We place laboratory machines in hospitals, own them and pay for every repair. We need a benchtop machine that runs ELISA tests in microplates unattended, from sample tube to optical reading.

1. Supply 200 machines a year, at a middle price. Downtime hurts us more than a slightly higher purchase cost.
2. It must fit on a bench in 1,300 mm width and 850 mm depth. Nothing may rise above 1,400 mm, even with covers open. Ready to run, it may weigh 180 kg.
3. Hold at least 160 sample tubes, 10 to 16 mm in diameter and up to 100 mm tall, and read their barcodes. Hold at least six reagent bottles of 40 mm diameter. Adding samples must not spoil a run.
4. Keep at least six 96-well plates (ANSI/SLAS 1 to 4) in process. At least three must be shaken at 37 °C, and three kept dark at room temperature.
5. Dispense 10 to 900 microlitres with conductive disposable tips of 300 and 1,100 microlitres, up to 96 mm long. Carry 400 tips, and hold all of them after use.
6. Wash with any of three buffers, at least 1.5 litres of each on board, and draw the wells empty even if plates vary.
7. Read at 405, 450 and 620 nm.
8. Run from 100 to 240 V, at no more than 500 W. Connect to a PC by RS232, and to our own cans for system liquid and waste.
9. Opening a door or cover in daily use must stop whatever a hand can then reach. A 200 N forward pull at the top must not tip the machine, with everything open.
10. Spills must stay off the electronics and be easy to wipe up.
11. Our technicians must change belts, pumps and motors on site with ordinary hand tools.
12. The maker is a sheet-metal and machining shop with a small assembly crew. There is money for two injection moulds at most.

The designer's answer:

**What sets the loads**

Nothing carried is heavy: I allow 0.4 kg for a plate in its carrier. The hard cases are speed over a wide deck, a long reach into narrow incubator slots, 30 N or so to seat a tip, and a person pulling at the top. That pull gives 200 N × 1.03 m = 206 N·m.

**Pipetting above, plates below**

All stations could lie on one floor within the bench limits. Pipettor and plate transport would then share the same space, and one would wait whenever the other moved. I put tips and pipettor on and over a deck at 428 mm, with the racks in a bay sunk into it, and the washer, photometer and incubators in a row beneath it. A plate rises to an opening in the deck to be filled.

The frame is 8 mm aluminium plate: base, two side walls, a divider and the deck. A welded frame would need its rail seats machined after welding. Routed plates are flat already, and dowels place the uprights on the base.

**Moving a tip without swing**

An arm from one wall would leave the front freer. But with the beam's 82 × 28 mm channel at 948 mm length, a 10 N fore-and-aft push moves the end of a cantilever by 1.2 mm. The same push at the middle of a beam held at both ends moves it by 0.08 mm. Wells are 9 mm apart, so I use a bridge on both side walls.

Two motors could skew the bridge if one lost steps. One motor therefore turns a cross shaft with a belt pulley at each wall. It gives 0.8 N·m / 15.3 mm = 52 N at peak, or 31 N at 60%, for some 6 kg by estimate. That is about 5 m/s², so 500 mm/s takes 0.1 s.

The probe is a hollow stainless rack driven by a 12 mm pinion, which gives 60 N at peak after losses, twice the seating force. The tip cone stands 65 mm out of the probe body. When a 300 microlitre tip touches the bottom of a 100 mm tube, the 26 mm probe body is still about 12 mm above the neighbouring tubes. An acetal body insulates the cone, which senses the liquid.

The syringe bore is 4.64 mm and its stroke 60 mm, which makes 1,015 microlitres. With a 2 mm lead and 200 steps a turn, one step is 0.17 microlitres.

**Keeping a long fork level**

The transport runs on two 15 mm rails, 200 mm apart on the divider. It lifts by 300 mm and reaches 182 mm sideways. Inside a heated slot the empty fork has 5 mm of free height, and a loaded one 4 mm. If a sheet-metal bend set its level, half a degree of error would move the fork's tip by 3.7 mm, as it lies 423 mm out. The lift table is therefore flat, and lies on a milled bracket and an aluminium rib that is 44 mm deep at its root. The lift's driver is limited to 80 N, so a jam stalls it; the load is under 20 N by estimate.

**Shaking four heated plates**

Four heated slots ride on one table, which orbits 1 mm across at 15 turns a second. At an estimated 3 kg this takes 3 × 94² × 0.0005 = 13 N. Ball guides would fret at so short a stroke, so two crossed pairs of dry polymer guides carry the table. Four dark slots stand behind them. One blade covers all eight mouths, where eight flaps would need eight pivots. It stands 1.5 mm off them, because the heated stack moves, so it cannot seal.

The slots are a sawn aluminium extrusion with the plate's ledges in its section. At 1,600 a year, that beats milling them from solid.

**Emptying wells to the floor**

A fixed gap over the well floor would leave more liquid in some plates than in others. A driven manifold would be worse: its lead screw can push with 400 N, or 50 N on each of eight needles. So the manifold's arm only rests on the nut. The needles land under the arm's weight, and the nut runs on for 2.5 mm. Three jack screws level the manifold.

**Reading a strip at a time**

A single beam would need a second axis to reach 96 wells. Eight beams need only the plate feed, and a ninth serves as reference. One milled yoke holds fibres, beam stops, ball lenses and detector board, so they keep their alignment. A wheel holds six filters, from 405 to 690 nm.

**Loading, waste and spills**

Twelve lanes take nine racks of 20 tubes and one three-lane rack of seven reagent bottles. The scanner reads tubes as a rack slides in past it. These two racks get the two moulds, in glass-filled polypropylene with 0.6 degrees of draft. At 1,800 a year the sample rack earns its mould; the reagent rack, at 200, is the weaker case.

Four 2 litre buffer bottles ride in a drawer that opens by 400 mm, enough to bring the last one out past the front panels. The tip holder, a profile of 200 × 100 mm, hangs on the drawer's front and lifts off while the drawer stays shut. The plate door drops over it, so that door's handle lies across, near the upper edge; upright, it would strike the holder.

The rack bay is a welded stainless tray, and its lane plate lifts out for wiping. The washer has its own tray with a drain and a leak sensor. Sheet roofs cover the boards most exposed to leaks.

**Guards and wiring**

Visor, plate door and drawer each have a magnetic switch that cuts the power of all axis motors; pumps and fans stay live. The rack door cuts only the pipettor, the transport, the other motors on their bus, and the scanner. The scanner's board is on the washer's bus, which would drive it on behind the open door with up to 15 N, so its driver is fed by a lead of its own from the rack door's relay. The controller keeps the scanner waiting beside the next free lane, where it reads one rack at each opening. Logic and encoders stay powered, so no position is lost. Cable chains serve the traverse, bridge and head.

**Made in small batches**

Brackets and covers are laser-cut and folded sheet, mostly 1.5 to 3 mm, with clinch nuts where it is too thin for a thread. The washer's bed and the rack bay are stainless. Odd shapes such as the tip scoop and the visor's grip are sintered nylon, which needs no tool. Motors, guides, belts, pumps, valves and the syringe are bought.

**Assembly and repair**

The divider and transport go on the base first. Incubators, photometer and washer follow, mostly as units built aside, then walls, drawer, deck, rear wall, bridge, electronics and covers. The 14 motors come in two frame sizes, and five identical boards drive them. Slide belts are cut lengths joined in their clamps, so they change without pulling a pulley. With the drawer out and the left cover and skin off, the pumps are reached through a 550 × 230 mm window in the left wall. The shaker lies under the deck and is the slow repair. The motors of lift, incubator door, washer lift and syringe are slow too: their lead screws, 130 to 325 mm long, come out downward, with less room than that below, so mast, door column, washer or syringe pump must come off first.

**Check against the brief**

1. Volume: the processes suit 200 a year. Price: not costed. Downtime: not shown; the life of the shaker's dry guides, which slide 30 mm each second, must be worked out.
2. Size: met, at 1,150 mm wide, 800 mm deep over tip holder and sockets, and 1,230 mm high as the visor swings. That leaves 50 mm of the depth for plugs and tubes, which must be angled. Mass: to be weighed. My own aim was 130 kg, but the pieces add up to about 144 kg, before some 8 kg of buffer.
3. Samples: met in number, with 180 tubes and seven bottles. Barcode reading is to be tested. So is adding samples during a run, as opening the rack door pauses pipetting, transport and shaking, and each rack needs an opening of its own.
4. Plates: met in number, with seven in process and four slots of each kind. Holding 37 °C behind an unsealed door, and room temperature in the dark slots next to it, is to be tested.
5. Dosing: the range is met; accuracy at 10 microlitres is to be tested. Five trays carry 480 tips. Waste: 1 litre takes some 350 to 400 of the 300 microlitre tips by estimate, so 480 of them need up to 480 / 350 = 1.4 litres. The 1,100 microlitre tips are each some 2.2 ml in outer volume against 0.9 ml for a small one, so 480 of them need 480 / 350 × 2.2 / 0.9 = 3.4 litres by estimate. The holder has 182 cm² × 200 mm = 3.6 litres under its opening, and the controller counts the tips. Whether they spread to fill it is to be tested, as it reaches 92 mm past the opening on one side; if not, the opening must move toward its middle.
6. Washing: four buffers of 2 litres, met. The liquid left in the wells is to be tested.
7. Wavelengths: met, as 405, 450 and 620 nm are among the six filters.
8. Power: to be tested, as a 430 W supply at full load draws 480 W at 90% efficiency, but 500 W at 86%. It must be bought for more than that at 100 V, or the controller must limit the load. Voltage: met, as its input takes 100 to 240 V. RS232 and can connections: met.
9. Guards: the rack door cuts the scanner's motor along with pipettor and transport. A hand's reach past the rack bay or the tip scoop is to be tested, and so is stopping time. Lifting off the tip holder bares a 96 × 70 mm opening and cuts no motor, so the holder needs a switch or the scoop a guard; neither is in the model yet. There is no separate stop button; the risk assessment must settle whether one is needed. Tipping: to be tested, with about 289 N·m estimated to hold against 206 when the full tip holder is out with the drawer.
10. Spills: provided for, to be tested.
11. Repair: hand tools suffice for belts, pumps and motors; times are to be tested, the shaker's above all.
12. Moulds: two, met.

design.py (build123d, millimetres) builds the pieces and their assembly, and ends with product, the parts list, where each made piece names the folder of its shop programs. Its other words: bodies: what moves as one, the first standing still; joins: how the copies of a body hold; joints: a tree, each at 0 in the pose drawn; stops: copies that meet at the end of a range; loops: pins that close a linkage; couples: gears, screws, belts and cables; followers: pushed along until they touch; cables: drawn only; order: each copy with the way it comes from, and how far; show: about six seconds of the product at work; yearly: how many are made in a year; spec: the ratings, loads, sizes and flows of such a product; drives: what moves each axis; tools: tool points with their payload. Part 1 of 5:

FILE: design.py
"""Benchtop multiplate ELISA processor: a gantry pipettor over the deck, and under it a plate transport that serves incubators"""

import math
from collections import defaultdict, namedtuple
from contextlib import contextmanager
from functools import partial

from build123d import *


# ---------------------------------------------------------------- sizes

# Frame
PLATE = 8  # base plate, walls and deck
BASE_TOP, BASE_HALF, BASE_FRONT = 40, 549, 60
FRONT, BACK = 42, 728  # edges of the frame
WALL_X = 495  # inner faces of the side walls
WALL_MID = WALL_X + PLATE / 2
DIVIDER_X = 370
DECK_TOP, DECK_BACK = 428, 660
DECK_UNDER = DECK_TOP - PLATE
REAR_WALL_Y, BAND_TOP = 615, 620
FOOT_X, FOOT_Y = 400, (115, 640)  # with the drawer out and full, 250 N at the top don't tip it
RAIL_BAR, RAIL_Z = 20, 300  # the square bar behind the panel row
SILL_TOP, SILL_DEPTH, SILL_HEIGHT = 501, 12, 45
CABLE_SLOT_Z = 660

# Covers
HALF, DEPTH = 575, 730
COVER_TOP, COVER_SLOPE, COVER_R = 850, 4, 25
WINDOW_HALF, NOTCH_X, NOTCH_Z, LEG_Y = 493, 536, 477, 525
SKIN_HALF, SKIN_Y, SKIN_Z = 552, 39, (30, 293)
ROW_Z, ROW_HALF, SEAMS, SEAM_GAP = (298, 468), 522, (-205, 73, 266), 2
ROOF_Z, ROOF_SLOPE = 964, 5
HINGE_Z, HINGE_PITCH, VISOR_LEAN = 851, 456, 4
PANE, VISOR_KNEE, VISOR_BEND = 5, 232, 25
DOOR_AXIS = (8, 306)
BASE_WINDOW = (-37, 88, 197, 268)
HOLDER_X, HOLDER_SIZE, HOLDER_R, HOLDER_Z = 198, (200, 100), 12, (8, 285)
PUMP_WINDOW = (-78, 5, 700, 865)
THIN, SHEET, THICK = 1.5, 2, 3  # sheet gauges

BRIDGE_TRAVEL, HEAD_TRAVEL, PROBE_TRAVEL, PLUNGER_TRAVEL = (-155, 225), (-127.5, 725.5), (-162, 8), (-30, 30)
BRIDGE_BLOCK = (238, 737)
BRIDGE_PULLEYS, MOTOR_DROP = (22, 692), 80  # the motor lies under the cross shaft
BRIDGE_FRONT, BRIDGE_Z, BEAM_Y = 183, (666, 752), 276
SLOT_PITCH, SLOT_COUNT, SLOT_SIZE = 18, 52, (7, 55)
HEAD_X, HEAD_Z, HEAD_PULLEYS = -290, 680, (-445, 462)
HOUSING = (-24, 30, -26, 0, -19, 71)
RACK_Y, RACK_D, MODULE, PINION_TEETH, PINION_Z, RACK_PITCH_LINE = -15, 6, 0.5, 24, 48, 2.5
PUMP_X, PUMP_Y, PUMP_Z = -36, 665, 691

# Plate transport and the stations that it serves
TRAVERSE_TRAVEL, LIFT_TRAVEL, SLIDE_TRAVEL = (-360, 134), (-135, 165), (-182, 0)  # each goes a little past its last station, whose place is taught
FORK_X, FORK_Y, FORK_Z = 170, 496, 248
STATION_X = FORK_X - 180
WASHER_Y, READER_Y, HEATED_Y, AMBIENT_Y = 138, 314, FORK_Y, 626
BED_TOP, SLOT_BOTTOM, SLOT_HEIGHT, LEDGE, FOAM = 159, 104, 39.5, 16, 4
ORBIT_R, INCUBATOR_DOOR_TRAVEL = 0.5, (-40, 131)  # the door sinks for the top slots, and rises for the others
WASHER_TRAVEL, READER_TRAVEL, MANIFOLD_TRAVEL, SCANNER_TRAVEL = (-137, 0), (-150, 0), (-30, 0), (0, 350)
MANIFOLD_X, OPTICS_X, FILTER_R, REFERENCE_Y = -84, -95, 27, -54.5  # the reference beam passes beside the plate
MICROPLATE, WELL_PITCH, WELL_FLOOR = (127.76, 85.48, 14.35), 9, 3.5  # ANSI/SLAS 1 to 4
FRAME = (146, 102, 8)
LANE_X, LANE_PITCH, LANE_Z, TUBE_Y, TUBE_PITCH = -188, 21.5, 322, 122, 18
TIP_SEATS = [(x, y, 2) for x in (-385, -280) for y in (145, 280, 415)]  # x, y and depth
PLATE_SEATS = [(392, y, 5) for y in (280, 415)]
PLATE_PLAY = 0.3  # round the ANSI/SLAS 1 footprint
CHUTE_AT, CHUTE_TURN = (318, 94, DECK_TOP), 16
WASH_CUP_AT = (420, 98, DECK_TOP)
DRAWER_TRAVEL, DRAWER_SLIDE_Z = 400, 85

# Catalogue sizes
Guide = namedtuple("Guide", "rail_w rail_h pitch head width length height along across")
MGN = {9: Guide(9, 6.5, 20, 3.5, 20, 40, 10, 16, 15), 12: Guide(12, 8, 25, 4.5, 27, 45, 13, 20, 20), 15: Guide(15, 10, 40, 4.5, 32, 59, 16, 25, 25)}
Motor = namedtuple("Motor", "side length holes pilot shaft out torque")
NEMA = {17: Motor(42.3, 38, 31, 22, 5, 24, 0.4), 23: Motor(56.4, 56, 47.14, 38.1, 8, 21, 0.8)}
ENCODER, BELT_PITCH, BELT_W, BELT_T, BELT_DROP, BUFFER = 8, 2, 6, 1.4, 7, 8
BUMPER_D, BUMPER, STOP_LENGTH = 7, 9, 12  # the end stops of the fast axes
NUTS = {3: (5.5, 2.4), 4: (7, 3.2), 5: (8, 4.7), 6: (10, 5.2)}  # across the flats, height
CLINCH = {3: (4.2, 6.3, 1.5), 4: (5.4, 7.9, 2)}  # self-clinching nuts: hole, body, height
PITCH = {3: 0.5, 4: 0.7, 5: 0.8, 6: 1, 10: 1.5, 12: 1}
CLEARANCE = {3: 3.4, 4: 4.5, 5: 5.5, 6: 6.6}
CHAIN_HEIGHT, CHAIN_R = 12, 38  # cable chain, 16 x 7.5 inside
LENGTHS = (5, 6, 8, 10, 12, 16, 20, 25, 30, 35, 40)

ALU, ALU_SHEET, PROFILE = "aluminium 6061-T6", "aluminium 5052-H32", "aluminium 6063-T6"
STEEL, STAINLESS, ACETAL = "steel DC01", "stainless steel 304", "acetal (POM)"
WHITE, VIOLET, ZINC = "#f1f0ee paint", "#766b80 paint", "zinc steel"

X, Y, Z, HOME, CUT = Vector(1, 0, 0), Vector(0, 1, 0), Vector(0, 0, 1), Location(), Mode.SUBTRACT
SIDES, UPRIGHT = (-1, 1), (Align.CENTER, Align.CENTER, Align.MIN)


def tan(angle):
    return math.tan(math.radians(angle))


def grid(a, b):
    """The corners of a rectangle a x b about the origin."""
    return [(i * a / 2, j * b / 2) for i in SIDES for j in SIDES]


def row(count, pitch):
    return [(k - (count - 1) / 2) * pitch for k in range(count)]


def seat(at, way=Z, x=None):
    """A place with its z along way."""
    return Plane(origin=at, z_dir=way, x_dir=x).location


def point(place, *xyz):
    return (place * Pos(*xyz)).position


def toward(place, way):
    return point(place, way) - place.position


# ---------------------------------------------------------------- features

def prism(axis, a, b, corners, mode=Mode.ADD, at=HOME):
    """An outline extruded from a to b. Corners are (y, z), (x, z) or (x, y) for the axis X, Y or Z; a third number rounds one."""
    plane = Plane.YZ.offset(a) if axis == X else Plane.XZ.offset(-a) if axis == Y else Plane.XY.offset(a)
    with BuildSketch(Plane(at * plane.location)) as section:
        Polygon(*[c[:2] for c in corners], align=None)
        for radius in {c[2] for c in corners if len(c) > 2 and c[2]}:
            fillet([section.vertices().sort_by_distance((*c[:2], 0))[0] for c in corners if c[2:] == (radius,)], radius)
    extrude(section.sketch, amount=b - a, dir=toward(at, axis), mode=mode)


def rect(u0, u1, v0, v1, r=0):
    return [(u0, v0, r), (u1, v0, r), (u1, v1, r), (u0, v1, r)]


def block(x0, x1, y0, y1, z0, z1, mode=Mode.ADD, r=0, at=HOME):
    prism(Z, z0, z1, rect(x0, x1, y0, y1, r), mode, at)


def rods(spots, way, d, length, mode=Mode.ADD):
    with Locations([seat(spot, way) for spot in spots]):
        Cylinder(d / 2, length, align=UPRIGHT, mode=mode)


def turned(profile, mode=Mode.ADD, at=HOME):
    """A profile of (radius, z) revolved about z."""
    with BuildSketch(Plane(at * Plane.XZ.location)) as section:
        Polygon(*profile, align=None)
    revolve(section.sketch, Axis(at.position, toward(at, Z)), mode=mode)


def bent(axis, a, b, line, t, at=HOME):
    """Sheet of thickness t, which lies to the left of a line of corners. Inside radii are t, or a corner's third number."""
    points = [Vector(*c[:2]) for c in line]
    ways = [(q - p).normalized() for p, q in zip(points, points[1:])]
    near, far = [], []
    for corner, p, before, after in zip(line, points, [ways[0], *ways], [*ways, ways[-1]]):
        turn, r = before.cross(after).Z, corner[2] if len(corner) > 2 else t
        q = p + Z.cross(before + after) * (t / (1 + before.dot(after)))
        near.append((p.X, p.Y, turn and r + t * (turn > 0)))
        far.append((q.X, q.Y, turn and r + t * (turn < 0)))
    prism(axis, a, b, near + far[::-1], at=at)


def flange(start, end, inward, leg, length, t):
    """Folds a leg from the stretch start to end of a sheet's outer edge, with a relief at each end; inward points into the sheet."""
    start, end, leg = Vector(start), Vector(end), leg.normalized()
    if inward.cross(leg).dot(end - start) < 0:
        start, end = end, start
    at, span, lean = seat(start, end - start, inward), (end - start).length, inward.get_angle(leg)
    setback = 2 * t / tan(lean / 2)
    prism(Y, -0.1, t + 0.1, [(-1, -t), (setback + t, -t), (setback + t, 0), (setback, 0), (setback, span), (setback + t, span), (setback + t, span + t), (-1, span + t)], CUT, at)
    tip = Vector(length, 0).rotate(Axis.Z, lean)
    bent(Z, 0, span, [(tip.X, tip.Y), (0, 0), (setback + 2 * t, 0)], t, at)


def plate_seat(x, y, u, v, z0, z1):
    """A pocket for the ANSI/SLAS 1 footprint, u and v from its middle. Its corners are relieved, for any radius that a plate may have."""
    block(x - u, x + u, y - v, y + v, z0, z1, CUT)
    rods([(x + i, y + j, z0) for i, j in grid(2 * u - 4, 2 * v - 4)], Z, 7, z1 - z0, CUT)


Bore = namedtuple("Bore", "at way d depth tap blind sink ream", defaults=(0, 0, None, False))


def drill(piece):
    """Cuts the holes that the layout has called for in this piece: clearance, sunk, reamed and tapped."""
    cutters = []
    for hole in HOLES[piece].values():
        r = (hole.tap or hole.d) / 2
        mouth = [(r, 0)]
        if hole.sink:
            across, deep = hole.sink
            mouth = [(across / 2, 0), (across / 2, deep), (r, deep)] if deep else [(across / 2, 0), (r, across / 2 - r)]
        foot = [(r, hole.depth + 0.02), (0, hole.depth + 0.02)]
        if hole.blind:
            foot = [(r, hole.depth), (hole.d / 2, hole.depth), (hole.d / 2, hole.blind), (0, hole.blind + hole.d / 2 / tan(59))]
        section = Face(Wire.make_polygon([(u, 0, w) for u, w in dict.fromkeys([(0, -0.02), (mouth[0][0], -0.02), *mouth[not hole.sink or bool(hole.sink[1]):], *foot])]))
        cutters.append(seat(hole.at, hole.way) * Solid.revolve(section, 360, Axis.Z))
    if cutters:
        add(cutters, mode=CUT)


# ---------------------------------------------------------------- the lists that the layout fills

PIECES, MAKERS, PLACES, HOLES = {}, {}, defaultdict(list), defaultdict(dict)
WHERE, BODY, ORDER, JOINS = {}, {}, [], []
JOINTS, STOPS, COUPLES, LOOPS, FOLLOWERS, DRIVES, CABLES = [], [], [], [], [], [], []
MOTORS, HOME_SWITCHES, STEP_OF, PREPARED = {}, {}, {}, {}
origins, steps = [HOME], [ORDER]


def made(name, material, finish, **more):
    def enter(maker):
        PIECES[name] = {"folder": name.lower().replace(" ", "_"), "material": material, "finish": finish, **more}
        MAKERS[name] = maker
        return maker
    return enter


def bought(name, what, finish=None, grams=None, **more):
    def enter(maker):
        PIECES[name] = {"bought": what, **({"finish": finish} if finish else {}), **({"grams": grams} if grams else {}), **more}
        MAKERS[name] = maker
        return maker
    return enter


def thread(d, start, end, male=False, pitch=None):
    return {"male": male, "d": d, "pitch": pitch or PITCH[d], "from": list(start), "to": list(end)}


def numbers(vector):
    return [round(v, 4) + 0 for v in vector]


@contextmanager
def module(place):
    """Inside it, places and ways are those of a module's own frame."""
    origins.append(origins[-1] * place)
    yield
    origins.pop()


@contextmanager
def group(name, way=Z):
    """What is put inside it is built aside, and goes in as one."""
    steps.append([])
    yield
    steps[-2].append({"group": name, "steps": steps.pop()})
    step(["@" + name], way)


def place(piece, at=HOME, body="frame"):
    PLACES[piece].append(origins[-1] * at)
    copy = f"{piece}-{len(PLACES[piece])}"
    WHERE[copy], BODY[copy] = PLACES[piece][-1], body
    return copy


def step(copies, way=Z):
    """way: the way that they come from, and how far if it isn't 40; or a list of moves from their place outward; or how a belt is put on."""
    if isinstance(way, str):
        how = {"in_place": way}
    elif isinstance(way, list):
        how = {"path": [numbers(toward(origins[-1], move)) for move in way]}
    else:
        how = {"from": numbers(toward(origins[-1], way.normalized())), "travel": round(way.length) if way.length > 2 else 40}
    steps[-1].append({"put": list(copies), **how})
    STEP_OF[copies[0]] = steps[-1], steps[-1][-1]


@contextmanager
def beforehand(copy):
    """What is put inside it goes into that copy on the bench, before the copy is fitted."""
    if copy not in PREPARED:
        (order, entry), name = STEP_OF[copy], copy.lower().replace("-", " no. ")
        PREPARED[copy], entry["put"] = [{"put": [copy]}], ["@" + name]
        order.insert(order.index(entry), {"group": name, "steps": PREPARED[copy]})
    steps.append(PREPARED[copy])
    yield
    steps.pop()


def put(piece, at=HOME, body="frame", way=Z, join=None):
    """Places a copy, which comes in from way; join is (copy, kind)."""
    copy = place(piece, at, body)
    step([copy], way)
    if join:
        JOINS.append([copy, *join])
    return copy


def hole(copy, at, way, d, depth, **more):
    """Calls for a hole in the piece of that copy, from at along way."""
    local = WHERE[copy].inverse() * origins[-1]
    start, way = numbers(point(local, at)), numbers(toward(local, way))
    HOLES[copy.rpartition("-")[0]][tuple(round(v, 1) + 0 for v in start)] = Bore(start, way, d, round(depth, 3), **more)


def tapped(copy, at, way, d, wall=None, reach=0):
    """A thread through a wall, or a blind one for a screw that goes in by reach."""
    depth = wall or math.ceil(reach + 1.5 * PITCH[d])
    hole(copy, at, way, d - PITCH[d], depth, tap=d, blind=0 if wall else math.ceil(depth + 3 * PITCH[d]))


def screws(kind, d, spots, way, through, into, wall=None, sunk=0, length=None, finish=None):
    """Screws at spots on the outer face, heads toward way. through: each copy that they pass, with its thickness; wall: how thick the tapped piece is, if it isn't tapped blind.

    Sheet that is thinner than the screw gets self-clinching nuts. Screws on what moves or shakes go in with thread locker, and so do all set screws."""
    grip, sheet = sum(through.values()) - sunk, wall and wall <= THICK and "folder" in PIECES[into.rpartition("-")[0]]
    clinched = sheet and wall < d
    if clinched:
        length = min(n for n in LENGTHS if n >= grip + wall + CLINCH[d][2] - 0.2)
    length = length or max(n for n in LENGTHS if n <= grip + (wall or 2.5 * d) + 1.5 * bool(sheet) + 0.01)
    standard, maker = SCREWS[kind]
    piece = f"{finish.split()[0].capitalize()} {kind.lower()} M{d}x{length}" if finish else f"{kind} M{d}x{length}"
    more = {"threads": [thread(d, (0, 0, 0), (0, 0, -length), True)]} if kind == THUMB else {}
    bought(piece, f"{standard} M{d}x{length}", finish or "stainless steel", **more)(partial(maker, d, length))
    copies = []
    for spot in map(Vector, spots):
        copies.append(place(piece, seat(spot - way * sunk, way), BODY[into]))
        sink = (2.24 * d, 0) if kind == FLAT else (1.5 * d + 2, sunk) if sunk else None
        for copy, thickness in through.items():
            hole(copy, spot, -way, CLEARANCE[d], thickness, sink=sink)
            spot, sink = spot - way * thickness, None
        if clinched:
            hole(into, spot, -way, CLINCH[d][0], wall)
            with beforehand(into):
                put(f"Clinch nut M{d}", seat(spot - way * wall, -way), BODY[into], -way * 10, (into, "press"))
        else:
            tapped(into, spot, -way, d, wall, length - grip)
    step(copies, way * (length + sunk + 10))
    return copies


def stud(sheet, at, way, wall):
    """A self-clinching M4 stud that stands out of the sheet at that spot."""
    back = Vector(at) - way * wall
    hole(sheet, back, way, 4, wall)
    with beforehand(sheet):
        return put("Stud", seat(back, way), BODY[sheet], -way * 11, (sheet, "press"))


def nut(d, at, way, body="frame"):
    put(f"Nut M{d}", seat(at, way), body, way * 15)


def joint(name, kind, on, at, axis, travel=None, **more):
    JOINTS.append({"name": name, "type": kind, "on": on, "moves": name, "at": numbers(point(origins[-1], at)), "axis": numbers(toward(origins[-1], axis)),
                   **({"range": list(travel)} if travel else {}), **more})


def stop(name, at, a, b):
    STOPS.append({"joint": name, "at": at, "between": [a, b]})


def copies(piece):
    shape = MAKERS[piece]()
    return [at * shape for at in PLACES[piece]]


# ---------------------------------------------------------------- standard parts

def socket(across, top, deep):
    with BuildSketch(Plane.XY.offset(top)) as hexagon:
        RegularPolygon(across / 2, 6, major_radius=False)
    extrude(hexagon.sketch, amount=-deep, mode=CUT)


def shank(d, length):
    return [(0, -length), (0.38 * d, -length), (d / 2, 0.12 * d - length)]


def make_cap_screw(d, length):
    r = {3: 2.75, 4: 3.5, 5: 4.25}[d]
    with BuildPart() as p:
        turned([*shank(d, length), (d / 2, 0), (r, 0), (r, 0.9 * d), (0.9 * r, d), (0, d)])
        socket(d - 1 + 0.5 * (d == 3), d, 0.55 * d)
    return p.part


def make_button_screw(d, length):
    r, h = 0.95 * d, 0.55 * d
    with BuildPart() as p:
        turned([*shank(d, length), (d / 2, 0), (r, 0), (r, 0.15 * h), (0.9 * r, 0.4 * h), (0.4 * r, h), (0, h)])
        socket(d / 2 + 0.5, h, 0.6 * h)
    return p.part


def make_countersunk_screw(d, length):
    with BuildPart() as p:
        turned([*shank(d, length), (d / 2, -0.62 * d), (1.12 * d, 0), (0, 0)])
        socket(d / 2 + 0.5, 0, 0.44 * d)
    return p.part


def make_thumb_screw(d, length):
    with BuildPart() as p:
        turned([*shank(d, length), (d / 2, 0), (d, 0), (d, 1.5 * d), (2 * d, 1.5 * d), (2 * d, 2.3 * d), (1.9 * d, 2.4 * d), (0, 2.4 * d)])
    return p.part


def make_nut(d):
    across, height = NUTS[d]
    with BuildPart() as p:
        with BuildSketch():
            RegularPolygon(across / 2, 6, major_radius=False)
            Circle(d / 2, mode=CUT)
        extrude(amount=height)
    return p.part


def make_clinch_nut(d):
    neck, body, height = CLINCH[d]
    with BuildPart() as p:
        turned([(d / 2, -0.9), (neck / 2, -0.9), (neck / 2, 0), (body / 2, 0), (body / 2, height), (d / 2, height)])
    return p.part


for d in NUTS:
    bought(f"Nut M{d}", f"ISO4032 M{d}", "stainless steel")(partial(make_nut, d))
for d in CLINCH:
    bought(f"Clinch nut M{d}", f"CLINCH M{d}", ZINC)(partial(make_clinch_nut, d))


@bought("Stud", "STUD M4x10", ZINC)
def make_stud():
    with BuildPart() as p:
        turned([(0, 0), (2, 0), (2, 9.52), (1.55, 10), (0, 10)])
    return p.part


LOCK_WASHER, LUG, LUG_BARREL = 0.5, 0.8, (9.5, 0, 10)


@bought("Earth lock washer", "serrated lock washer DIN 6798 A 4.3, pressed flat; it bites through the coat", "stainless steel", 0.15)
def make_lock_washer():
    with BuildPart() as p:
        turned([(2.15, 0), (4, 0), (4, LOCK_WASHER), (2.15, LOCK_WASHER)])
    return p.part


@bought("Earth lug", "crimped ring terminal M4 for 1.5 mm2, bent 90 degrees", "nickel", 0.7, material="brass C260")
def make_earth_lug():
    with BuildPart() as p:
        x, _, top = LUG_BARREL
        rods([(0, 0, 0)], Z, 8, LUG)
        block(0, x, -1.8, 1.8, 0, LUG)
        rods([(x, 0, 0)], Z, 4.4, top)
        rods([(0, 0, 0)], Z, 4.3, LUG, CUT)
    return p.part


CAP, BUTTON, FLAT, THUMB = "Cap screw", "Button screw", "Countersunk screw", "Thumb screw"
SCREWS = {CAP: ("ISO4762", make_cap_screw), BUTTON: ("ISO7380", make_button_screw), FLAT: ("ISO10642", make_countersunk_screw), THUMB: ("knurled thumb screw DIN 464", make_thumb_screw)}


def make_set_screw(length):
    with BuildPart() as p:
        turned([*shank(3, length), (1.5, 0), (0, 0)])
        socket(1.5, 0, 1.5)
    return p.part


def set_screw(at, way, seat_r, body, length=4):
    """An M3 set screw whose tip bears at seat_r from the axis."""
    bought(f"Set screw M3x{length}", f"ISO4026 M3x{length}", "blackened steel")(partial(make_set_screw, length))
    put(f"Set screw M3x{length}", seat(Vector(at) + way * (seat_r + length), way), body, way * (length + 8))


def make_ring(outer, bore, length):
    with BuildPart() as p:
        turned([(bore / 2, 0), (outer / 2, 0), (outer / 2, length), (bore / 2, length)])
    return p.part


def make_dowel(d, length):
    with BuildPart() as p:
        turned([(0, 0), (0.4 * d, 0), (d / 2, 0.1 * d), (d / 2, length - 0.1 * d), (0.4 * d, length), (0, length)])
    return p.part


for d, length in ((3, 6), (4, 16)):
    bought(f"Dowel {d}x{length}", f"ISO2338 {d}x{length}", "stainless steel")(partial(make_dowel, d, length))


@bought("Locating pin", "pointed locating pin 4 x 4 with a shank M3 x 3 and hexagon socket", "stainless steel", 0.4, threads=[thread(3, (0, 0, 0), (0, 0, -THICK), True)])
def make_locating_pin():
    with BuildPart() as p:
        turned([*shank(3, THICK), (1.5, 0), (2, 0), (2, 2), (0.4, 4), (0, 4)])
        socket(1.5, 1.5 - THICK, 1.5)
    return p.part


@bought("Buffer 12", "stop pin 8 x 12: a steel core in a urethane sleeve, with M3 stud", "black rubber", 3, threads=[thread(3, (0, 0, 0), (0, 0, -5), True)])
def make_buffer(height=12):  # the slow axes stall against it
    with BuildPart() as p:
        turned([*shank(3, 5), (1.5, 0), (BUFFER / 2, 0), (BUFFER / 2, height - 1), (BUFFER / 2 - 1, height), (0, height)])
    return p.part


@bought("Bumper", "urethane bumper 7 x 9, 90 Shore A, with M3 stud", "#c9822e rubber", 0.8, threads=[thread(3, (0, 0, 0), (0, 0, -5), True)])
def make_bumper():  # 170 N/mm: two take the bridge's 0.75 J in 2.1 mm
    with BuildPart() as p:
        turned([*shank(3, 5), (1.5, 0), (BUMPER_D / 2, 0), (BUMPER_D / 2, BUMPER - 0.5), (BUMPER_D / 2 - 0.5, BUMPER), (0, BUMPER)])
    return p.part


@bought("Home switch", "inductive proximity switch 8x23x7, side sensing, 2.5 mm, 24 V NPN", "#55525a plastic", 6)
@bought("Top home switch", "inductive proximity switch 8x23x7, top sensing, 2.5 mm on all metals, 24 V NPN", "#55525a plastic", 6)
def make_home_switch():
    with BuildPart() as p:
        block(-11.5, 11.5, -4, 4, 0, 7, r=1)
        rods([(0, 0, 0)], Z, 3.4, 7, CUT)
        rods([(0, 0, 3.5)], Z, 6, 4, CUT)
    return p.part


# ---------------------------------------------------------------- guides, motors and their drives

def make_rail(size, start, end, spots):
    g = MGN[size]
    with BuildPart() as p:
        half, race = g.rail_w / 2, g.rail_h - 2.5
        prism(X, start, end, [(-half, 0), (half, 0), (half, race - 1), (half - 1, race), (half, race + 1), (half, g.rail_h), (-half, g.rail_h), (-half, race + 1), (1 - half, race), (-half, race - 1)])
        rods([(u, 0, 0) for u in spots], Z, 3.5, g.rail_h, CUT)
        rods([(u, 0, g.rail_h - g.head) for u in spots], Z, 6, g.head, CUT)
    return p.part


def make_guide_block(size, g=None):
    g = g or MGN[size]
    with BuildPart() as p:
        half, race = g.rail_w / 2 + 0.03, g.rail_h - 2.5
        prism(X, -g.length / 2, g.length / 2, rect(-g.width / 2, g.width / 2, size / 3 - 1, g.height, 0.5))
        prism(X, -g.length, g.length, [(-half, 0), (half, 0), (half, race - 1), (half - 1, race), (half, race + 1), (half, g.rail_h + 0.03), (-half, g.rail_h + 0.03), (-half, race + 1), (1 - half, race), (-half, race - 1)], CUT)
        rods([(u, v, g.height) for u, v in grid(g.along, g.across)], -Z, 3, block_depth(size), CUT)
    return p.part


def block_depth(size):
    return {9: 3.3, 12: 3.8, 15: 4.5}[size]


STOP_SIDES = {12: (-1,), 15: SIDES}  # its bumpers; the bridge's belt clamp passes the other side of the small one


def make_stop_block(size):
    """It butts against the rail's end, which keeps it from turning."""
    g = MGN[size]
    with BuildPart() as p:
        block(-STOP_LENGTH / 2, STOP_LENGTH / 2, -g.width / 2, g.width / 2 if 1 in STOP_SIDES[size] else g.rail_w / 2 + 2, 0, g.height - 1)
        drill(f"Stop block {size}")
    return p.part


for size in STOP_SIDES:
    made(f"Stop block {size}", ALU, "aluminium")(partial(make_stop_block, size))


def bumpers(size, holder, wall, face=1):
    """They stand out of one face of holder, beside the rail, and meet the block's end squarely. The origin is in the middle of holder, on the rail's line. Gives one."""
    g = MGN[size]
    for s in STOP_SIDES[size]:
        v, z = s * (g.rail_w / 2 + 3.75), g.height - 5
        tapped(holder, (wall / 2, v, z), -X, 3, wall)
        with beforehand(holder):
            copy = put("Bumper", seat((face * wall / 2, v, z), X * face), BODY[holder], X * face * 10)
    return copy


def end_stop(size, u, end, mount, wall, turn):
    """A stop block beyond that end (-1 or 1) of the rail, at u; turn is -1 if its bumper is to be on the other side."""
    with module(Pos(u + end * STOP_LENGTH / 2, 0, 0) * Rot(0, 0, 90 - 90 * turn)):
        holder, height = put(f"Stop block {size}", body=BODY[mount]), MGN[size].height - 1
        screws(FLAT, 4, [(0, 0, height)], Z, {holder: height}, mount, wall)
        return bumpers(size, holder, STOP_LENGTH, -end * turn)


def guide(name, kind, size, travel, mount, wall, every=4, switch=None, fast=(), turn=1, buffers=True):
    """A profile rail on mount with its block at the origin, along x; every so many of its holes has a screw.

    A slow axis has a buffer at each end, unless it is stopped at its lead screw. A fast one has a rail that runs on between the bumpers, and an end stop at the ends (-1, 1) that fast names.
    The home switch at (x, side) stands 1 beside the block; further out it is raised to 1 under the carriage."""
    g, on = MGN[size], BODY[mount]
    beyond = g.length / 2 + (BUMPER if fast else -0.5)
    start, end = travel[0] - beyond, travel[1] + beyond
    spots = [(start + end) / 2 + u for u in row(int((end - start - 11) // (every * g.pitch)) + 1, every * g.pitch)]
    bores = [u for u in (spots[0] + k * g.pitch for k in range(-every, every * len(spots))) if start + 4.5 < u < end - 4.5]
    what = f"linear guide MGN{size}H, rail {end - start:g} long, with its block"
    bought(f"{kind} rail", what, "steel", round((end - start) * g.rail_w * g.rail_h * 0.0068))(partial(make_rail, size, start, end, bores))
    holes = [thread(3, (u, v, g.height), (u, v, g.height - block_depth(size))) for u, v in grid(g.along, g.across)]
    bought(f"{kind} block", what, "steel", {9: 26, 12: 54, 15: 92}[size], threads=holes)(partial(make_guide_block, size))
    rail, runner = place(f"{kind} rail", HOME, on), place(f"{kind} block", HOME, name)
    step([rail, runner])
    for shift in (0, max(travel, key=abs)):  # the block is slid aside for the screws under it
        free = [u for u in spots if abs(u - shift) > g.length / 2 + 4]
        spots = [u for u in spots if u not in free]
        if free:
            screws(CAP, 3, [(u, 0, g.rail_h - g.head) for u in free], Z, {rail: g.rail_h - g.head}, mount, wall)
            steps[-1][-1].update({"aside": {runner: numbers(toward(origins[-1], X * shift))}} if shift else {})
    if not any(j["name"] == name for j in JOINTS):
        joint(name, "slide", on, (0, 0, g.rail_h), X, travel)
    for s, at, u in zip(SIDES, travel, (start, end)):
        if s in fast:
            stop(name, at, runner, end_stop(size, u, s, mount, wall, turn))
        elif buffers and not fast:
            u += s * (BUFFER / 2 + 0.5)
            tapped(mount, (u, 0, 0), -Z, 3, wall)
            stop(name, at, runner, put(f"Buffer {size}", Pos(u, 0, 0), on))
    if switch:
        u, v, raised = switch[0], switch[1] * (g.width / 2 + 5), (g.height - 8) * (abs(switch[1]) > 1)
        under = {spacers([(u, v, 0)], raised, on)[0]: raised} if raised else {}
        HOME_SWITCHES[name] = put("Top home switch" if raised else "Home switch", Pos(u, v, raised), on)
        screws(CAP, 3, [(u, v, raised + 3.5)], Z, {HOME_SWITCHES[name]: 3.5, **under}, mount, wall)
    return runner


def on_block(size, runner, carriage, thickness, kind=BUTTON, sunk=0):
    g = MGN[size]
    screws(kind, 3, [(u, v, g.height + thickness) for u, v in grid(g.along, g.across)], Z, {carriage: thickness}, runner, block_depth(size) - 0.3, sunk)


def make_motor(size, bore):
    """The case, with the encoder's cap at the back; its face is on z = 0."""
    m = NEMA[size]
    with BuildPart() as p:
        half, cut = m.side / 2, 4 if size == 17 else 14.6
        prism(Z, -m.length, 0, [(x * s, y * s) for s in SIDES for x, y in ((half, cut - half), (half, half - cut), (half - cut, half), (cut - half, half))])
        rods([(0, 0, 0)], Z, m.pilot, 1.6)
        block(-17, 17, -17, 17, -m.length - ENCODER, -m.length, r=5)
        if size == 23:
            block(-half, half, -half, half, -5, 0, r=4)
        rods([(x, y, 0) for x, y in grid(m.holes, m.holes)], -Z, 3 if size == 17 else 4.8, 5.5, CUT)
        rods([(0, 0, 6 - m.length)], Z, bore + 0.04, m.length, CUT)
    return p.part


def make_motor_shaft(size):
    m = NEMA[size]
    with BuildPart() as p:
        r = m.shaft / 2
        turned([(0, 6.05 - m.length), (r, 6.05 - m.length), (r, m.out - 0.4), (r - 0.4, m.out), (0, m.out)])
        block(r - 0.5, r + 1, -r, r, 4, m.out, CUT)
    return p.part


def make_lead_screw(length):
    with BuildPart() as p:
        turned([(0, -31.95), (4, -31.95), (4, length - 0.6), (3.4, length), (0, length)])
    return p.part


NUT_HOLES, NUT_FLANGE = [(-8, 0), (8, 0)], 3.5


def make_lead_nut():
    """The flange's upper face is on z = 0."""
    with BuildPart() as p:
        turned([(4.03, -NUT_FLANGE), (10.8, -NUT_FLANGE), (10.8, 0), (5.1, 0), (5.1, 11), (4.03, 11)])
        rods([(x, y, 0) for x, y in NUT_HOLES], -Z, 3, NUT_FLANGE, CUT)
    return p.part


MOTOR_THREADS = [thread(3, (x, y, 0), (x, y, -5.5)) for x, y in grid(NEMA[17].holes, NEMA[17].holes)]
for size, grams, amps in ((17, 290, 1.2), (23, 720, 1.5)):
    what = f"stepper motor NEMA {size} with encoder, 24 V {amps} A {NEMA[size].torque} N m"
    bought(f"Motor {size}", what, "black paint", grams, **({"threads": MOTOR_THREADS} if size == 17 else {}))(partial(make_motor, size, NEMA[size].shaft))
    bought(f"Motor shaft {size}", what, "steel")(partial(make_motor_shaft, size))


def fix_motor(size, case, mount, wall, play=0.4, heads=BUTTON):
    """The origin is on the motor's face; mount lies on it. More play round the pilot lets the motor be shifted, to tension an endless belt."""
    m = NEMA[size]
    hole(mount, (0, 0, 0), Z, 22.5 if size == 17 else m.pilot + play, wall)
    if size == 17:
        screws(heads, 3, [(x, y, wall) for x, y in grid(m.holes, m.holes)], Z, {mount: wall}, case, 5)
    else:
        first, *_ = screws(CAP, 4, [(x, y, -5) for x, y in grid(m.holes, m.holes)], -Z, {case: 5}, mount, wall)
        STEP_OF[first][1]["travel"] += m.length + ENCODER  # they come in along the case


def motor(size, rotor, mount, wall, way=-Z, **more):
    case, shaft = place(f"Motor {size}", HOME, BODY[mount]), place(f"Motor shaft {size}", HOME, rotor)
    step([case, shaft], way)
    fix_motor(size, case, mount, wall, **more)
    joint(rotor, "hinge", BODY[mount], (0, 0, 0), Z)
    return case, shaft


def drive(name, unit, peak, speed):
    """A stepper is run at 60% of its holding torque."""
    DRIVES.append({"joint": name, "by": list(unit), "rated": round(0.6 * peak, 2), "peak": round(peak, 2), "speed": speed})
    MOTORS[name] = unit[0]


def pitch_r(teeth):
    return teeth * BELT_PITCH / (2 * math.pi)


def make_pulley(teeth, bore, length, screws_at):
    r = pitch_r(teeth) - BELT_T / 2
    hub = min(r + 2.3, 11)
    with BuildPart() as p:
        turned([(bore / 2, 0), (r + 2.3, 0), (r + 2.3, 1), (r, 1), (r, 8), (r + 2.3, 8), (r + 2.3, 9), (hub, 9), (hub, length), (bore / 2, length)])
        with BuildSketch(Plane.XY.offset(1)):
            with PolarLocations(r, teeth, start_angle=180 / teeth):
                Circle(0.6)
        extrude(amount=7, mode=CUT)
        rods([(0, 0, z) for z in screws_at], X, 3, r + 3, CUT)
    return p.part


def make_idler_wheel(teeth):
    r = pitch_r(teeth) - BELT_T / 2
    with BuildPart() as p:
        turned([(3.53, -4.5), (r + 2.3, -4.5), (r + 2.3, -3.5), (r, -3.5), (r, 3.5), (r + 2.3, 3.5), (r + 2.3, 4.5), (3.53, 4.5)])
    return p.part


def make_idler_stud(height, length):  # it is turned to tension the belt, and locked by its nut; its eccentric is drawn centred
    with BuildPart() as p:
        turned([*shank(5, length), (2.5, 0), (4.5, 0), (4.5, height - 4.55), (3.5, height - 4.55), (3.5, height + 4.55), (4.5, height + 4.55), (4.5, height + 6), (0, height + 6)])
        socket(3, height + 6, 3)
    return p.part


def make_belt(teeth, span):  # a cut length whose ends meet in the clamp; it is drawn closed and without teeth
    r = pitch_r(teeth)
    with BuildPart() as p:
        with BuildSketch(Plane.XY.offset(-BELT_W / 2)):
            with Locations((span / 2, 0)):
                SlotCenterToCenter(abs(span), 2 * r + BELT_T)
                SlotCenterToCenter(abs(span), 2 * r - BELT_T, mode=CUT)
        extrude(amount=BELT_W)
    return p.part


CLAMP_HOLES = [(-7, 4.3), (7, 4.3)]


@bought("Belt clamp", "toothed clamp block for 2GT belts 6 wide, 2 x M3", "aluminium", 6, threads=[thread(3, (x, y, 0), (x, y, -12)) for x, y in CLAMP_HOLES])
def make_belt_clamp():
    with BuildPart() as p:
        block(-10, 10, -3, 8, -12, 0)
        block(-10, 10, -BELT_T / 2, BELT_T / 2, -12, BELT_W / 2 - BELT_DROP, CUT)
        rods([(x, y, 0) for x, y in CLAMP_HOLES], -Z, 3, 12, CUT)
    return p.part


PULLEYS = {20: (5, 15, (11.5,)), 30: (8, 15, (11.5,)), 48: (8, 22, (4.5, 17))}  # bore, length, set screws
for teeth, (bore, length, screws_at) in PULLEYS.items():
    height, through = MGN[15 if teeth == 30 else 12].height - BELT_DROP, (THICK if teeth == 20 else PLATE) + 6
    bought(f"Pulley {teeth}", f"timing pulley 2GT, {teeth} teeth, bore {bore}", "aluminium", teeth // 2, threads=[thread(3, (bore / 2, 0, z), (min(pitch_r(teeth) + 1, 11), 0, z)) for z in screws_at])(partial(make_pulley, teeth, bore, length, screws_at))
    what = f"idler pulley 2GT size {teeth} on two ball bearings, with eccentric tensioning stud M5"
    bought(f"Idler wheel {teeth}", what, "aluminium", teeth // 3)(partial(make_idler_wheel, teeth))
    bought(f"Idler stud {teeth}", what, "steel", 5, threads=[thread(5, (0, 0, 0), (0, 0, -through), True)])(partial(make_idler_stud, height, through))


def pulley(teeth, at, rotor):
    bore, _, screws_at = PULLEYS[teeth]
    wheel = put(f"Pulley {teeth}", at, rotor)
    for z in screws_at:
        set_screw(point(at, 0, 0, z), toward(at, X), bore / 2 - 0.5, rotor)
    return wheel


def belt(name, kind, teeth, height, start, end, v, wheel, rotor, mount, wall):
    """The idler at end, and the belt that runs to it from the pulley at start."""
    on, idler = BODY[mount], f"{kind.lower()} idler"
    idler += " 2" * any(j["name"] == idler for j in JOINTS)
    pin, roller = place(f"Idler stud {teeth}", Pos(end, v, 0), on), place(f"Idler wheel {teeth}", Pos(end, v, height), idler)
    hole(mount, (end, v, 0), -Z, 5.3, wall)
    step([pin, roller])
    nut(5, (end, v, -wall), -Z, on)
    joint(idler, "hinge", on, (end, v, height), Z)
    bought(f"{kind} belt", f"timing belt 2GT, 6 wide, cut {2 * round(abs(end - start)) + teeth * BELT_PITCH} long", "black rubber", round(abs(end - start) / 60), material="rubber CR")(partial(make_belt, teeth, end - start))
    loop = put(f"{kind} belt", Pos(start, v, height), on, "wound")
    COUPLES.append({"follows": idler, "drive": rotor, "between": [wheel, roller], "belt": loop})
    return loop


def belt_drive(name, kind, size, start, end, side, mount, wall, speed, way=-Z):
    """Motor, pulley, idler and belt beside a guide. Gives the pulley, the belt and the place of the clamp on the near run."""
    teeth, frame, v = (20, 17, 26 * side) if size == 12 else (30, 23, 30 * side)
    rotor, height = f"{name} rotor", MGN[size].height - BELT_DROP
    with module(Pos(start, v, -wall) * Rot(0, 0, 90 * side if size == 12 else 180 * (start > 0))):
        unit = motor(frame, rotor, mount, wall, way)
        wheel = pulley(teeth, Pos(0, 0, wall + height - 4.5) if size == 12 else Pos(0, 0, wall + height + 4.5) * Rot(180, 0, 0), rotor)
    loop = belt(name, kind, teeth, height, start, end, v, wheel, rotor, mount, wall)
    drive(name, unit, 1000 * NEMA[frame].torque / pitch_r(teeth), speed)
    return wheel, loop, Pos(0, v - side * pitch_r(teeth), MGN[size].height) * Rot(0, 0, 90 - 90 * side)


def pulls(name, wheel, loop, clamp, ratio):
    """The belt ties the pulley's turn to the slide's travel."""
    COUPLES.append({"follows": BODY[wheel], "drive": name, "ratio": ratio, "between": [clamp, wheel], "belt": loop})


def on_clamp(at, clamp, carriage, thickness, kind=BUTTON, sunk=0):
    screws(kind, 3, [point(at, x, y, thickness) for x, y in CLAMP_HOLES], Z, {carriage: thickness}, clamp, 7, sunk)


def belt_slide(name, kind, travel, mount, carriage, carriage_at, pulleys, speed, every, switch, clamp_x=0):
    """A whole belt axis on 3 mm sheet, with a 12 mm guide and a carriage of the same sheet."""
    wheel, loop, at = belt_drive(name, kind, 12, *pulleys, 1, mount, THICK, speed)
    runner, at = guide(name, kind, 12, travel, mount, THICK, every, (switch, -1)), Pos(clamp_x, 0, 0) * at
    clamp = put("Belt clamp", at, name)
    pulls(name, wheel, loop, clamp, 360 / (20 * BELT_PITCH))
    plate = put(carriage, carriage_at, name)
    on_block(12, runner, plate, THICK)
    on_clamp(at, clamp, plate, THICK)
    return plate


def pins(carriage, spots, top):
    """The dowels that locate a plate frame."""
    for x, y in spots:
        hole(carriage, (x, y, top), -Z, 2.98, THICK, ream=True)
        with beforehand(carriage):
            put("Dowel 3x6", Pos(x, y, top - THICK), BODY[carriage], join=(carriage, "press"))


def screw_drive(name, lead, length, nut_z, mount, speed, **more):
    """A motor under mount whose shaft is the lead screw; the origin is on its face. Gives the nut."""
    what = f"stepper motor NEMA 17 with encoder, 24 V 1.2 A 0.4 N m, with lead screw Tr8x{lead} {length} long and polymer nut with M3 inserts"
    bought(f"Screw motor {lead}", what, "black paint", 290, threads=MOTOR_THREADS)(partial(make_motor, 17, 8))
    bought(f"Lead screw {lead}", what, "stainless steel")(partial(make_lead_screw, length))
    bought(f"Lead nut {lead}", what, "#d9d2b0 plastic", 4, threads=[thread(3, (x, y, 0), (x, y, -NUT_FLANGE)) for x, y in NUT_HOLES])(make_lead_nut)
    case, spindle, runner = place(f"Screw motor {lead}", HOME, BODY[mount]), place(f"Lead screw {lead}", HOME, f"{name} rotor"), place(f"Lead nut {lead}", Pos(0, 0, nut_z), name)
    step([case, spindle, runner], -Z * (length + 5))
    fix_motor(17, case, mount, THICK, **more)
    joint(f"{name} rotor", "hinge", BODY[mount], (0, 0, 0), Z)
    COUPLES.append({"follows": f"{name} rotor", "drive": name, "ratio": -360 / lead, "between": [spindle, runner], "unit": True})
    drive(name, (case, spindle), NEMA[17].torque * 2000 * math.pi / lead * (0.32 if lead == 2 else 0.45), speed)  # times the screw's efficiency
    return runner


def on_nut(lead_nut, carriage):
    with module(origins[-1].inverse() * WHERE[lead_nut]):
        hole(carriage, (0, 0, THICK), -Z, 10.5, THICK)
        screws(BUTTON, 3, [(x, y, THICK) for x, y in NUT_HOLES], Z, {carriage: THICK}, lead_nut, NUT_FLANGE)


SCREW_STOP, SCREW_STOP_PITCH = (12, 25, 18), 14  # its size along the lead screw, across it and out from the mount; between its screws


@made("Screw stop", ALU, "aluminium")
def make_screw_stop():  # it takes a fine lead screw's stall thrust right beside the screw, so carriage and guide block don't
    with BuildPart() as p:
        Box(*SCREW_STOP, align=UPRIGHT)
        drill("Screw stop")
    return p.part


def screw_stops(name, travel, lead_nut, carriage, mount):
    """The nut's flange lands on the lower stop, and the carriage meets the upper one. The origin is on mount behind the lead screw, level with the flange's top; x is up."""
    for s, at, face, meets in zip(SIDES, travel, (-NUT_FLANGE, THICK), (lead_nut, carriage)):
        u = at + face + s * SCREW_STOP[0] / 2
        holder = put("Screw stop", Pos(u, 0, 0), BODY[mount], [X * s * 20, -Y * 17, Z * 60])  # in past the lead screw, and along behind it
        screws(FLAT, 4, [(u, v, -THICK) for v in row(2, SCREW_STOP_PITCH)], -Z, {mount: THICK}, holder)
        stop(name, at, meets, holder)


# ---------------------------------------------------------------- cable chains; x is along the run, y out from the wall

TROUGH_LENGTH, CHAIN_Y, ARM_CHAIN_Y = 260, 36, 57
CHAIN_END, CHAIN_END_HOLES, FIXED_END_X = (24, 30), [(0, -11.5), (0, 11.5)], 116
TRAVERSE_LOOP, BRIDGE_LOOP, HEAD_LOOP = 637, 114, 110  # where each chain turns back as drawn; it is still slack when the bumpers are pressed in


@bought("Chain end", "end bracket of a cable chain 16 x 7.5, R38, with tie comb and M3 inserts", "black plastic", 8, threads=[thread(3, (x, y, 0), (x, y, 8)) for x, y in CHAIN_END_HOLES])
def make_chain_end():
    with BuildPart() as p:
        length, width = CHAIN_END
        block(-length / 2, length / 2, -width / 2, width / 2, 0, CHAIN_HEIGHT, r=2)
        prism(X, -length, length, rect(-8, 8, 2.25, CHAIN_HEIGHT - 2.25), CUT)
        rods([(x, y, 0) for x, y in CHAIN_END_HOLES], Z, 3, 8, CUT)
    return p.part


@made("Chain trough", ALU_SHEET, "aluminium")
def make_chain_trough():
    with BuildPart() as p:
        bent(X, -TROUGH_LENGTH / 2, TROUGH_LENGTH / 2, [(0, 22), (0, -THIN), (CHAIN_Y + 20, -THIN), (CHAIN_Y + 20, 10)], THIN)
        drill("Chain trough")
    return p.part


@made("Chain arm", STEEL, ZINC)
def make_chain_arm():
    with BuildPart() as p:
        bent(X, -12, 12, [(0, 34), (0, 0), (ARM_CHAIN_Y + 17, 0)], SHEET)
        drill("Chain arm")
    return p.part


def chain_end(at, sheet, wall):
    with module(at), beforehand(sheet):
        copy = put("Chain end", body=BODY[sheet])
        screws(BUTTON, 3, [(x, y, -wall) for x, y in CHAIN_END_HOLES], -Z, {sheet: wall}, copy, 7)
    return copy


def trough(at, mount, fixed_end=0):
    """The trough in which a chain's lower run lies. Gives the chain's fixed end, if that is at one of its ends (-1 or 1)."""
    with module(at):
        copy = put("Chain trough", body=BODY[mount], way=Y)
        screws(BUTTON, 3, [(x, THIN, 15) for x in row(2, 180)], Y, {copy: THIN}, mount, PLATE)
        return fixed_end and chain_end(Pos(fixed_end * FIXED_END_X, CHAIN_Y, 0), copy, THIN)


def chain_arm(at, carrier, wall, way, gap=0):
    """It reaches from carrier through a slot in the frame. Gives the chain's moving end, which hangs under it."""
    with module(at):
        arm, spots = put("Chain arm", body=BODY[carrier], way=way), [(0, 14), (0, 26)]
        with module(Rot(90, 0, 0)):
            with beforehand(arm):
                rings = {spacers([(x, z, 0) for x, z in spots], gap, BODY[carrier])[0]: gap} if gap else {}
            screws(BUTTON, 3, [(x, z, gap + wall) for x, z in spots], Z, {carrier: wall, **rings}, arm, SHEET)
        moving = put("Chain end", Pos(0, ARM_CHAIN_Y, 0) * Rot(180, 0, 0), BODY[carrier], Y)
        screws(BUTTON, 3, [(x, ARM_CHAIN_Y + y, SHEET) for x, y in CHAIN_END_HOLES], Z, {arm: SHEET}, moving, 7)
    return moving


# ---------------------------------------------------------------- circuit boards

BOARD_T = 1.6
BOARDS = {  # outline (x0, x1, y0, y1) and mounting holes
    "Controller board": ((-115, 85, -55, 55), [(x - 15, y) for x, y in grid(190, 100)] + [(-18, y) for y in row(2, 54)]),
    "Drive board": ((-62, 62, -32, 32), grid(114, 54)),
    "Level board": ((-32, 32, -13, 13), [(-27, 0), (27, 0)]),
    "Detector board": ((-24, 24, -52, 59), [(0, -46), (0, 46)]),
    "Lane board": ((-126, 126, -12, 12), [(x, 0) for x in row(3, 10 * LANE_PITCH / 2)]),
    "Left lamp board": ((-12, 20, -62, 62), [(0, -56), (0, 56)]),
    "Right lamp board": ((-56, 12, -62, 62), [(0, -56), (0, 56)]),
}
SOCKETS = {  # the middle of each keyed socket; on lane and lamp boards they are at the back, and the detector's opens to the side
    "Controller board": {"supply": (76, 22), "relay 1": (-106, 30), "relay 2": (-106, -2), "bus 1": (-76, 0), "bus 2": (-76, 32), "guards": (-106, -22), "rack door": (-106, -34), "serial": (-76, -34), "cans": (76, -8), "leak": (56, -24), "return": (-76, 16), "scanner": (36, -10),
                         **{f"heater {k + 1}": (-60 + 17 * k, -48) for k in range(4)}, "wash pump": (8, -48), "vacuum pump": (20, -48), "valves": (36, -48), "waste pump": (49, -48), "trap": (59, -48), "bottles": (76, -28),
                         "fan 1": (-56, 48), "fan 2": (-42, 48), "left lamps": (20, 48), "right lamps": (44, 48)},
    "Drive board": {"bus in": (-55, 0), "bus out": (55, 0), "aux": (-8, -26), "load": (14, -26), "feed 3": (34, -26),
                    **{f"motor {k + 1}": (-40 + 32 * k, 26) for k in range(3)}, **{f"home {k + 1}": (-24 + 32 * k, 26) for k in range(3)}},
    "Level board": {"link": (16, 0), "probe": (-16, 0)},
    "Detector board": {"link": (-16, 38)},
    "Lane board": {"link": (-64.5, -6)},
    "Left lamp board": {"link": (13, -20)},
    "Right lamp board": {"link": (-30, -20)},
}


def make_board(name):
    outline, holes = BOARDS[name]
    with BuildPart() as p:
        block(*outline, 0, BOARD_T, r=2)
        rods([(x, y, 0) for x, y in holes], Z, 3.2, BOARD_T, CUT)
    return p.part


for name in BOARDS:
    made(name, "FR4", "green")(partial(make_board, name))

def spacers(spots, height, body, way=Z):
    bought(f"Spacer {height}", f"nylon spacer 6 x 3.2 x {height}", "white plastic", 0.03 * height, material="PA6")(partial(make_ring, 6, 3.2, height))
    rings = [place(f"Spacer {height}", Pos(*spot), body) for spot in spots]
    step(rings, way)
    return rings


def board(name, at, mount, wall=None, height=5):
    with module(at):
        holes = BOARDS[name][1]
        rings = spacers([(x, y, 0) for x, y in holes], height, BODY[mount])
        copy = put(name, Pos(0, 0, height), BODY[mount])
        screws(BUTTON, 3, [(x, y, height + BOARD_T) for x, y in holes], Z, {copy: BOARD_T, rings[0]: height}, mount, wall)
    return copy


# ---------------------------------------------------------------- frame

def cover_z(y):
    """The top of the side covers."""
    return COVER_TOP + y * tan(COVER_SLOPE)


def roof_z(y):
    return ROOF_Z + y * tan(ROOF_SLOPE)


FINGER_NOTCHES = (-430, 430)  # here the fingers hook behind the drawer's lower lip


@made("Base plate", ALU, "anodised aluminium")
def make_base_plate():
    with BuildPart() as p:
        block(-BASE_HALF, BASE_HALF, BASE_FRONT, BACK, BASE_TOP - PLATE, BASE_TOP, r=4)
        for x in FINGER_NOTCHES:
            block(x - 40, x + 40, FRONT, BASE_FRONT + 22, BASE_TOP - PLATE, BASE_TOP, CUT, 12)
        drill("Base plate")
    return p.part


def side_wall(name):
    with BuildPart() as p:
        under = SHEET / math.cos(math.radians(COVER_SLOPE))
        prism(X, 0, PLATE, [(FRONT, BASE_TOP), (BACK, BASE_TOP), (BACK, cover_z(BACK) - under), (3, cover_z(3) - under), (3, NOTCH_Z), (FRONT, NOTCH_Z, 4)])
        prism(X, 0, PLATE, rect(110, 660, 140, 370, 30), CUT)
        prism(X, 0, PLATE, rect(60, 560, CABLE_SLOT_Z - 6, CABLE_SLOT_Z + 6, 5.5), CUT)
        prism(X, 0, PLATE, rect(655, 705, 470, 540, 10), CUT)  # cable way
        drill(name)
    return p.part


@made("Left wall", ALU, WHITE)
def make_left_wall():
    return side_wall("Left wall")


@made("Right wall", ALU, WHITE)
def make_right_wall():
    return side_wall("Right wall")


TRAVERSE_CHAIN_Z = 352  # the middle of its upper run


@made("Divider", ALU, "anodised aluminium")
def make_divider():  # carries the traverse
    with BuildPart() as p:
        prism(X, 0, PLATE, rect(FRONT, BACK, BASE_TOP, DECK_UNDER))
        prism(X, 0, PLATE, rect(340, 660, 195, 265, 20), CUT)
        prism(X, 0, PLATE, rect(96, 648, TRAVERSE_CHAIN_Z - 5, TRAVERSE_CHAIN_Z + 11, 6), CUT)  # for the chain's arm
        drill("Divider")
    return p.part


BAY = (-208, 63, 106, 497)  # its back wall stops the racks


@made("Deck", ALU, "anodised aluminium")
def make_deck():
    with BuildPart() as p:
        x0, x1, _, y1 = BAY
        prism(Z, DECK_UNDER, DECK_TOP, [(-WALL_X, FRONT + 2), (x0 + SHEET, FRONT + 2), (x0 + SHEET, y1, 8), (x1 - SHEET, y1, 8), (x1 - SHEET, FRONT + 2), (WALL_X, FRONT + 2), (WALL_X, DECK_BACK), (-WALL_X, DECK_BACK)])
        block(FORK_X - 78, FORK_X + 78, 130, 556, DECK_UNDER, DECK_TOP, CUT, 8)  # the plate is pipetted through this
        block(-33, 33, -21, 21, -PLATE, 0, CUT, 8, Pos(CHUTE_AT))  # the tip chute lifts out through this
        u, v = MICROPLATE[1] / 2 + PLATE_PLAY, MICROPLATE[0] / 2 + PLATE_PLAY
        for x, y, depth in TIP_SEATS + PLATE_SEATS:
            plate_seat(x, y, u, v, DECK_TOP - depth, DECK_TOP)
        for x, y, _ in TIP_SEATS:  # the tips hang through these; the plates' seats are closed, and hold a spill
            block(x - 38, x + 38, y - 57, y + 57, DECK_UNDER, DECK_TOP, CUT, 6)
        drill("Deck")
    return p.part


@made("Front rail", ALU, "anodised aluminium")
def make_front_rail():
    with BuildPart() as p:
        block(-ROW_HALF, ROW_HALF, FRONT - RAIL_BAR, FRONT, RAIL_Z, RAIL_Z + RAIL_BAR)
        drill("Front rail")
    return p.part


@made("Sill", ALU, WHITE)
def make_sill():
    with BuildPart() as p:
        block(-WALL_X, WALL_X, FRONT, FRONT + SILL_DEPTH, SILL_TOP - SILL_HEIGHT, SILL_TOP)
        drill("Sill")
    return p.part


@bought("Sill seal", "self-adhesive EPDM strip 12 x 10", "#3a343c rubber", 70, material="rubber EPDM")
def make_sill_seal():
    with BuildPart() as p:
        prism(X, -WINDOW_HALF, WINDOW_HALF, [(0, 0), (SILL_DEPTH, 0), (SILL_DEPTH, 10, 2), (0, 10, 2)])
    return p.part


@bought("Foot", "machine foot 50 x 32, M10, with rubber pad", "black rubber", 90, threads=[thread(10, (0, 0, 0), (0, 0, PLATE), True)])
def make_foot():
    with BuildPart() as p:
        low = PLATE - BASE_TOP
        turned([(0, low), (25, low), (25, low + 8), (10, low + 16), (10, 0), (5, 0), (5, PLATE - 1), (4, PLATE), (0, PLATE)])
    return p.part


ACCESS_AT = (-64, 520)
ACCESS = rect(ACCESS_AT[0] - 30, ACCESS_AT[0] + 30, ACCESS_AT[1] - 46, ACCESS_AT[1] + 28, 5)  # the opening behind the access plate


@made("Rear wall", STEEL, WHITE)
def make_rear_wall():
    with BuildPart() as p:
        y, top, z = REAR_WALL_Y, roof_z(REAR_WALL_Y) - SHEET / math.cos(math.radians(ROOF_SLOPE)), BRIDGE_BLOCK[1]
        half = [(WALL_X, DECK_TOP), (WALL_X, z - 22), (WALL_X - 15, z - 22, 3), (WALL_X - 15, z + 22, 3), (WALL_X, z + 22), (WALL_X, 878), (WALL_X - 3, 878), (WALL_X - 3, top)]
        prism(Y, y, y + THIN, half + [(-x, *rest) for x, *rest in half[::-1]])
        prism(Y, y, y + THIN, rect(*PUMP_WINDOW, 2), CUT)
        prism(Y, y, y + THIN, ACCESS, CUT)
        for s in SIDES:
            for z0, z1 in ((DECK_TOP, z - 22), (z + 22, 878)):
                flange((s * WALL_X, y, z0), (s * WALL_X, y, z1), -X * s, Y, 25, THIN)
        flange((3 - WALL_X, y, top), (WALL_X - 3, y, top), -Z, Y.rotate(Axis.X, ROOF_SLOPE), 25, THIN)
        drill("Rear wall")
    return p.part


@made("Wall bar", ALU, "aluminium")
def make_wall_bar():  # stiffens the rear wall over the pump's window
    with BuildPart() as p:
        block(-480, 480, 0, 6, -6, 6)
        drill("Wall bar")
    return p.part


@bought("Tie mount", "cable tie mount, nylon, with M3 insert", "white plastic", 1, threads=[thread(3, (0, 0, 0), (0, 0, 6))])
def make_tie_mount():
    with BuildPart() as p:
        block(-5, 5, -5, 5, 0, 10, r=2)
        block(-2.5, 2.5, -5, 5, 7, 8.5, CUT)
        rods([(0, 0, 0)], Z, 3, 6, CUT)
    return p.part


BAND = 0.8


@made("Side band", STAINLESS, "#a39587 stainless steel")
def make_side_band():
    with BuildPart() as p:
        y = FRONT + SILL_DEPTH + 1
        prism(X, 0, BAND, [(5, SILL_TOP + 11), (y, SILL_TOP + 11), (y, DECK_TOP + 1), (REAR_WALL_Y - 1, DECK_TOP + 1), (REAR_WALL_Y - 1, BAND_TOP), (5, BAND_TOP)])
        drill("Side band")
    return p.part


@made("Rear band", STAINLESS, "#b5a595 stainless steel")
def make_rear_band():
    with BuildPart() as p:
        prism(Y, REAR_WALL_Y - BAND, REAR_WALL_Y, rect(1 - WALL_X, WALL_X - 1, DECK_TOP + 1, BAND_TOP))
        prism(Y, REAR_WALL_Y - BAND, REAR_WALL_Y, ACCESS, CUT)
        drill("Rear band")
    return p.part


@made("Access plate", STAINLESS, "#c4b2a0 stainless steel")
def make_access_plate():
    with BuildPart() as p:
        prism(Y, -BAND, 0, rect(-42, 42, -70, 70, 3))
        drill("Access plate")
    return p.part


# ---------------------------------------------------------------- covers

def side_cover(name, side):
    with BuildPart() as p:
        low, slope = ROW_Z[0], Y.rotate(Axis.X, COVER_SLOPE)
        bent(Z, SKIN_Z[0], cover_z(DEPTH), [(WINDOW_HALF, 0), (HALF, 0, COVER_R - SHEET), (HALF, DEPTH), (WALL_X - 6, DEPTH)], SHEET)
        top = [(DEPTH + 1, cover_z(DEPTH) - 3.5), (DEPTH - 14, cover_z(DEPTH) - 3.5), (DEPTH - 14, cover_z(DEPTH - 14)), (COVER_R + 2, cover_z(COVER_R + 2)), (COVER_R + 2, COVER_TOP - 2.2), (-1, COVER_TOP - 2.2)]
        prism(X, 0, HALF + 1, [(-1, low), (LEG_Y, low), (LEG_Y, SKIN_Z[0]), (DEPTH + 1, SKIN_Z[0]), *top], Mode.INTERSECT)
        block(0, NOTCH_X, -1, 5, 0, NOTCH_Z, CUT)
        start, end = Vector(HALF, COVER_R + 2, cover_z(COVER_R + 2)), Vector(HALF, DEPTH - 14, cover_z(DEPTH - 14))
        flange(start, end, -X.cross(slope), -X, HALF - WALL_X, SHEET)
        reach = (end - start).length
        prism(Z, -SHEET, 0, [(WALL_X - HALF, -COVER_R - 2), (-6, -COVER_R - 2, 19), (-6, reach + 13.5), (WALL_X - HALF, reach + 13.5)], at=Pos(start) * Rot(COVER_SLOPE, 0, 0))
        flange((HALF, COVER_R + 5, low), (HALF, LEG_Y - 25, low), Z, -X, HALF - SKIN_HALF - 1, SHEET)
        flange((HALF, LEG_Y, SKIN_Z[0]), (HALF, LEG_Y, low - SHEET), Y, -X, HALF - SKIN_HALF - 1, SHEET)
        if side < 0:
            mirror(about=Plane.YZ, mode=Mode.REPLACE)
        drill(name)
    return p.part


@made("Left cover", ALU_SHEET, WHITE)
def make_left_cover():
    return side_cover("Left cover", -1)


@made("Right cover", ALU_SHEET, WHITE)
def make_right_cover():
    return side_cover("Right cover", 1)


SKIN_SPAN = (58, LEG_Y + 12)
